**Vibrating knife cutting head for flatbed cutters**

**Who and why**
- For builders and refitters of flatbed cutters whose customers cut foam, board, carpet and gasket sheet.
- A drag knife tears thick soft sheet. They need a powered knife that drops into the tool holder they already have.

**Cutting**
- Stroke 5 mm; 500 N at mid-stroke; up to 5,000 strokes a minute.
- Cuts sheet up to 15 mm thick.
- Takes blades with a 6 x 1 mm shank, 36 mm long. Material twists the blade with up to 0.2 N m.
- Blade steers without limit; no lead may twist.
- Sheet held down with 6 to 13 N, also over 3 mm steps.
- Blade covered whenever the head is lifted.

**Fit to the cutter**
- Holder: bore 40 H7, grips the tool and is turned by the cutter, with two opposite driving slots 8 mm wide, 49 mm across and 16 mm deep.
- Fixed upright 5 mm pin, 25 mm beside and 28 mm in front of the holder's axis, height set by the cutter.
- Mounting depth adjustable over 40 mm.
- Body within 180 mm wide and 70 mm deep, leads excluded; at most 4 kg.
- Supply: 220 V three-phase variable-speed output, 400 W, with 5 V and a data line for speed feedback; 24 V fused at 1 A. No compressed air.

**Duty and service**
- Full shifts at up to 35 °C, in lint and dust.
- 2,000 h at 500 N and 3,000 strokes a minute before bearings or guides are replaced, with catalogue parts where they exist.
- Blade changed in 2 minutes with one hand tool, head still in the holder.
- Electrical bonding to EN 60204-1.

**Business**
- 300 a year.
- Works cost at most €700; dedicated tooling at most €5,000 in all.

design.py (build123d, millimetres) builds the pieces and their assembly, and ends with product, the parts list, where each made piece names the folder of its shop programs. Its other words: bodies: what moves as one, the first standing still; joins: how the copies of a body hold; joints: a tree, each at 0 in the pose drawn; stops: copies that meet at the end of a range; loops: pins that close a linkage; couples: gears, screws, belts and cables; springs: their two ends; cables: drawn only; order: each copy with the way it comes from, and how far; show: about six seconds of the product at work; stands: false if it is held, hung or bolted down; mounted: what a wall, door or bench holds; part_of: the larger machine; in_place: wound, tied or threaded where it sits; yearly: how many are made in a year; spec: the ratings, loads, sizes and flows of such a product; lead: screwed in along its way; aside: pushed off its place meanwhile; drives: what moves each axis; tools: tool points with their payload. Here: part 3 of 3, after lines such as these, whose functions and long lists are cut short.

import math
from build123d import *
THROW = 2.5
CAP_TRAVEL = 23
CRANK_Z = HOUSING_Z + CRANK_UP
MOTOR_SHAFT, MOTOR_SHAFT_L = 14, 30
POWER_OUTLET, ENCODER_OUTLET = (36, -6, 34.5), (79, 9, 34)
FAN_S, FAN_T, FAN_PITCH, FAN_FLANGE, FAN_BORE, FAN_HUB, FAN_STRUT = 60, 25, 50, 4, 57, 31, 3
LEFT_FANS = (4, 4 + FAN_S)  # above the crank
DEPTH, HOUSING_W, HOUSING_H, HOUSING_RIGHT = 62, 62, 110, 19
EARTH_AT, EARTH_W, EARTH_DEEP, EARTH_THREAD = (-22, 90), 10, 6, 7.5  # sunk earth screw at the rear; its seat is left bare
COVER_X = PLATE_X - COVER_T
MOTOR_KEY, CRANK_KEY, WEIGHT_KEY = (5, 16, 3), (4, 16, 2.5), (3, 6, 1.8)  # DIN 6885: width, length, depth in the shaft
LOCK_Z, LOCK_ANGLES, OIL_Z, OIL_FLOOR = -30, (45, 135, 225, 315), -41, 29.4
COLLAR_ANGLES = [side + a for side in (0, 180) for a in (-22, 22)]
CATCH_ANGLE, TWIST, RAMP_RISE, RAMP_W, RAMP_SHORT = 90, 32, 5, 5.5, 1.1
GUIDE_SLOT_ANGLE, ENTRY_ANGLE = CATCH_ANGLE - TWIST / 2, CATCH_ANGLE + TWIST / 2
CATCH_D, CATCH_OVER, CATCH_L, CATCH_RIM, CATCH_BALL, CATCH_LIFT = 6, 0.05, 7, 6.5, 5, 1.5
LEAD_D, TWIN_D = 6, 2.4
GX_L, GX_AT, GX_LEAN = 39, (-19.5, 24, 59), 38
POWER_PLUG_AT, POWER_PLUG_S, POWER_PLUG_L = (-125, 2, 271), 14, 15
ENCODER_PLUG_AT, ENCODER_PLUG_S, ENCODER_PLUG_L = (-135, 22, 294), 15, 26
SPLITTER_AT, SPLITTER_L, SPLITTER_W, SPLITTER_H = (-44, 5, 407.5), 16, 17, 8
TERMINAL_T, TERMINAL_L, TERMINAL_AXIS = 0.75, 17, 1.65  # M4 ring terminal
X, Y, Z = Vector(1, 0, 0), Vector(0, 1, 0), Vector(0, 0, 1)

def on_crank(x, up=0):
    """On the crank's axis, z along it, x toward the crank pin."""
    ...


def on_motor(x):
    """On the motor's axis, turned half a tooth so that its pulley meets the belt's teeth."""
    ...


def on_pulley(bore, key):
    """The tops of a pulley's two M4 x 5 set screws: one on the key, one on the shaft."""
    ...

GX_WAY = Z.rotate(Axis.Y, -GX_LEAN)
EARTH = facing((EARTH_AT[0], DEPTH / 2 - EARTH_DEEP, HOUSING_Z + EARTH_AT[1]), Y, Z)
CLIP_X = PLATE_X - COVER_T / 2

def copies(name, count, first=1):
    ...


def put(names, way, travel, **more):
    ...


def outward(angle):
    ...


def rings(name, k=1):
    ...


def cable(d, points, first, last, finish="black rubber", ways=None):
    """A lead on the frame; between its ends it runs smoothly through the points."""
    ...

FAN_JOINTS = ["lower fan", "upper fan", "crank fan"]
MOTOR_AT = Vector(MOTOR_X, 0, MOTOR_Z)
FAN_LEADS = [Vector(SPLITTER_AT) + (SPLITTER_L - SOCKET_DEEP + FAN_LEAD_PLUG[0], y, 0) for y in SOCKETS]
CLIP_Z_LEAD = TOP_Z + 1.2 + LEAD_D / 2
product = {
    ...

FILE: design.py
    # Supply rails; the servo drive, the 24 V supply and the stop button stand in the host's cabinet, and the button removes the drive's torque.
    #   220 V three-phase from the servo drive, 2.8 A rated, 8.4 A peak: power plug (9 A), 4 x 0.75 mm2 lead, motor U, V, W; its fourth core earths the motor. The drive has the mains fuses and limits the current.
    #   5 V from the drive, 0.15 A, and the data pair: encoder plug, shielded lead, encoder.
    #   24 V from the host, fused there at 1 A; 0.24 A, 0.5 A at the start: GX16 plug (7 A), 3 x 0.75 mm2 cable, splitter, a plug and twin lead to each fan.
    #   Earth from the host: the third core of that cable runs on past the splitter to the earth screw of the housing.
    "cables": [
        cable(LEAD_D, [MOTOR_AT + POWER_OUTLET, (-30, -6, 416), (-43, -6, 434), (-76, -6, 450), (-113, -6, 429), (-129, -6, 403), (-128, -6, 375), (-129, -2, 345), (-127, 2, 315), Vector(POWER_PLUG_AT) + Z * POWER_PLUG_L], -X, -Z),
        cable(LEAD_D, [MOTOR_AT + ENCODER_OUTLET, (-10, 17, 408), (-50, 22, CLIP_Z_LEAD), (CLIP_X, 22, CLIP_Z_LEAD), (-104, 20, 411), (-130, 19, 387), (-135, 22, 350), Vector(ENCODER_PLUG_AT) + Z * ENCODER_PLUG_L], -X, -Z, ways={3: -X}),
        cable(LEAD_D, [Vector(GX_AT) + GX_WAY * GX_L, (-75, 24, 135), (-104, 24, 190), (-134, 24, 243), (-161, 24, 281), (-179, 24, 315), (-183, 22, 355), (-171, 14, 387), (-149, 8, 409), (-112, 3, 424), (CLIP_X, 0, CLIP_Z_LEAD), SPLITTER_AT], GX_WAY, X, ways={10: X}),
        cable(TWIN_D, [FAN_LEADS[0], (-7, 11, 414), (0, 30, 411), (8, 34, 385), (18, 43, 333), (HOUSING_RIGHT + 1.5, FAN_S / 2, CRANK_Z)], X, -Y),
        cable(TWIN_D, [FAN_LEADS[1], (-10, 14, 415), (-13, 31, 412), (-42, 39, 375), (-72, 44, CRANK_Z + LEFT_FANS[0] + 10), (COVER_X - 1.5, FAN_S / 2, CRANK_Z + LEFT_FANS[0])], X, -Y),
        cable(TWIN_D, [FAN_LEADS[2], (-14, 17, 416), (-20, 32, 415), (-45, 39, 400), (-72, 44, CRANK_Z + LEFT_FANS[1] + 8), (COVER_X - 1.5, FAN_S / 2, CRANK_Z + LEFT_FANS[1])], X, -Y),
        cable(TWIN_D, [Vector(SPLITTER_AT) + (6, 4, SPLITTER_H / 2), (-38, 22, 416), (-36, 33, 403), (-26, 33, 370), (EARTH_AT[0], 30, 352), (EARTH * Location((TERMINAL_L, 0, TERMINAL_AXIS))).position],
              (0, 0.8, 0.6), -Z, "#7fb522 plastic"),
    ],
    "order": [
        {"put": ["Crank housing-1"]},
        put("Neck dowel-1", -Z, 10),
        {"group": "neck", "steps": [{"put": ["Neck-1"]}, put("Guide bush-1", Z, 30), put("Wiper-2", Z, 8)]},
        put("@neck", -Z, 20),
        put("Upper neck nut-1", Z, 105), put("Bush oil screw-1", X, 10),
        put(rings("Neck bearing", 1), -Z, 55), put("Inner spacer-1", -Z, 50), put("Outer spacer-1", -Z, 50), put(rings("Neck bearing", 2), -Z, 20),
        put("Lower neck nut-1", -Z, 10),
        {"group": "barrel", "steps": [
            {"put": ["Barrel-1"]}, put("Guide bush-2", -Z, 65), put("Wiper-1", -Z, 40), put(["Catch sleeve-1", "Catch ball-1"], outward(90), 15),
            {"group": "collar", "steps": [
                {"put": ["Collar-1"]},
                *[step for k, a in enumerate((0, 180), 1) for step in ({"put": [f"Lug-{k}"], "path": [list(outward(a) * -6), list(Z * -15)]}, put(f"Lug screw-{k}", outward(a), 10))]]},
            put("@collar", Z, 28),
            *[put(f"Collar screw-{k}", outward(a), 12) for k, a in enumerate(COLLAR_ANGLES, 1)]]},
        put("@barrel", -Z, 65),
        *[put(f"Barrel lock screw-{k}", outward(a), 10) for k, a in enumerate(LOCK_ANGLES, 1)],
        put("Oil screw-1", outward(-90), 10),
        {"group": "plunger", "steps": [
            {"put": ["Swivel stud-1"]}, put(rings("Swivel bearing", 2), -Z, 30), put(rings("Swivel bearing", 1), -Z, 25), put("Plunger-1", -Z, 18),
            {"group": "fork", "steps": [{"put": ["Swivel fork-1"]}, put("Wrist bush-1", -X, 12), put("Wrist bush-2", X, 12)]},
            put("@fork", Z, 25), put("Swivel ring-1", -Z, 205),
            {"group": "rod", "steps": [{"put": ["Connecting rod-1"]}, put(rings("Big end"), X, 10)]},
            put("@rod", Z, 20), put("Wrist pin-1", X, 25), put("Wrist screw-1", -Y, 12)]},
        put("@plunger", Z, 290),
        put("Guide key-1", outward(90), 20), put(copies("Key screw", 2), outward(90), 16),
        put("Blade holder-1", -Z, 40), put("Holder pin-1", outward(0), 26),
        {"group": "crank", "steps": [
            {"put": ["Crankshaft-1"]}, put(rings("Crank bearing"), -X, 62), put("Crank spacer-1", -X, 55), put("Wave washer-1", -X, 55), put("Preload sleeve-1", -X, 55),
            put(rings("Pulley bearing"), -X, 38), put("Circlip-1", -X, 28)]},

        # The first bearing guides the shaft before its pin reaches the big end, which is held through the open crank case; nothing is pressed.
        put("@crank", -X, 70),
        put("Bearing retainer-1", -X, 28), put(copies("Retainer screw", 4), -X, 12),
        {"put": ["Counterweight key-1"], "path": [list(Z * 4), list(X * 20)]}, put("Counterweight-1", X, 20), put("Crank washer-1", X, 10), put("Crank screw-1", X, 16),
        put("Plate dowel-1", -X, 10), put("Motor plate-1", -X, 40), put(copies("Plate screw", 4), -X, 35),
        put("Motor slider-1", -X, 12), put(copies("Tension washer", 2), Z, 5), put(copies("Tension screw", 2), Z, 20),
        put(["Servo motor-1", "Servo rotor-1"], X, 100), put(copies("Motor screw", 4), X, 115),
        put("Motor key-1", on_motor(0).x_axis.direction, 6), put("Crank key-1", Z, 6),
        put("Motor pulley-1", -X, 25), put("Crank pulley-1", -X, 25),
        *[put(f"Pulley screw-{k}", (shaft * place).z_axis.direction, 8) for k, (shaft, place) in
          enumerate([(shaft, place) for shaft in (on_motor(0), on_crank(0)) for place in on_pulley(MOTOR_SHAFT, MOTOR_KEY)], 1)],
        # The endless belt is looped over the crank pulley and slid onto the motor pulley
        {"put": ["Belt-1"], "in_place": "wound"},
        put("Belt cover-1", -X, 22), put(copies("Cover screw", 4), -X, 32),
        put("Rear cover-1", Y, 8), put(copies("Rear cover screw", 4), Y, 12),
        put("Positioning block-1", X, 10), put(copies("Block screw", 2), X, 22),
        *[step for k, way in enumerate((-X, -X, X), 1) for step in (
            put([f"Fan frame-{k}", f"Fan rotor-{k}"], way, 30), put(f"Fan guard-{k}", way, 10), put(copies("Fan screw", 4, 4 * k - 3), way, 40))],
        put(copies("Cable clip", 2), Z, 10), put(copies("Clip screw", 2), Z, 12), put("Fan splitter-1", Z, 15), put(copies("Fan lead plug", 3), X, 6),
        put("Earth terminal-1", Y, 10), put("Earth washer-1", Y, 10), put("Earth screw-1", Y, 16),
        put(["Fan plug shell-1", "Fan plug insert-1"], Y, 20), put("Power plug-1", -X, 20), put("Encoder plug-1", -Y, 20),
        put("Blade clip-1", -Z, 25), put("Blade-1", -Z, 22), put("Blade screw-1", outward(-90), 16),
        put("Presser spring-1", -Z, 90),
        {"group": "cap", "steps": [{"put": ["Presser cap-1"]}, put("Guide rivet-1", -outward(GUIDE_SLOT_ANGLE), 6), put("Presser foot-1", -Z, 10)]},
        {"put": ["@cap"], "path": [[0, 0, RAMP_RISE], [0, 0, -72]], "lead": RAMP_RISE * 360 / TWIST, "at": [0, 0, 0], "aside": {"Catch ball-1": list(outward(CATCH_ANGLE) * -CATCH_LIFT)}},
    ],
    "show": [
        {"move": {"motor": 720, **{name: 900 for name in FAN_JOINTS}}, "seconds": 1, "steady": True},
        {"move": {"motor": 1800, "presser": CAP_TRAVEL - 1, **{name: 2250 for name in FAN_JOINTS}}, "seconds": 1.5, "steady": True},
        {"move": {"motor": 2880, "steer": 120, **{name: 3600 for name in FAN_JOINTS}}, "seconds": 1.5, "steady": True},
        {"move": {"motor": 3600, "steer": 0, **{name: 4500 for name in FAN_JOINTS}}, "seconds": 1, "steady": True},
        {"move": {"motor": 4320, "presser": 0, **{name: 5400 for name in FAN_JOINTS}}, "seconds": 1, "steady": True},
    ],
    "spec": {"grams": 3700, "work": [{"drive": "motor", "by": "motor", "out": "stroke", "travel": 2 * THROW, "newtons": 500, "rated": 1270}],
             "loads": [{"on": "Blade holder-1", "newtons": 500, "way": [0, 0, 1]}, {"joint": "crank", "newton_metres": 3.81}]},
    "stands": False,
    # The host's holder grips the barrel, carries the head on the collar and takes the cutting force at the lugs; its pin in the block only keeps the housing from turning.
    "mounted": ["Barrel-1", "Collar-1", "Lug-1", "Lug-2"],
    "part_of": "flatbed cutting machine",
}
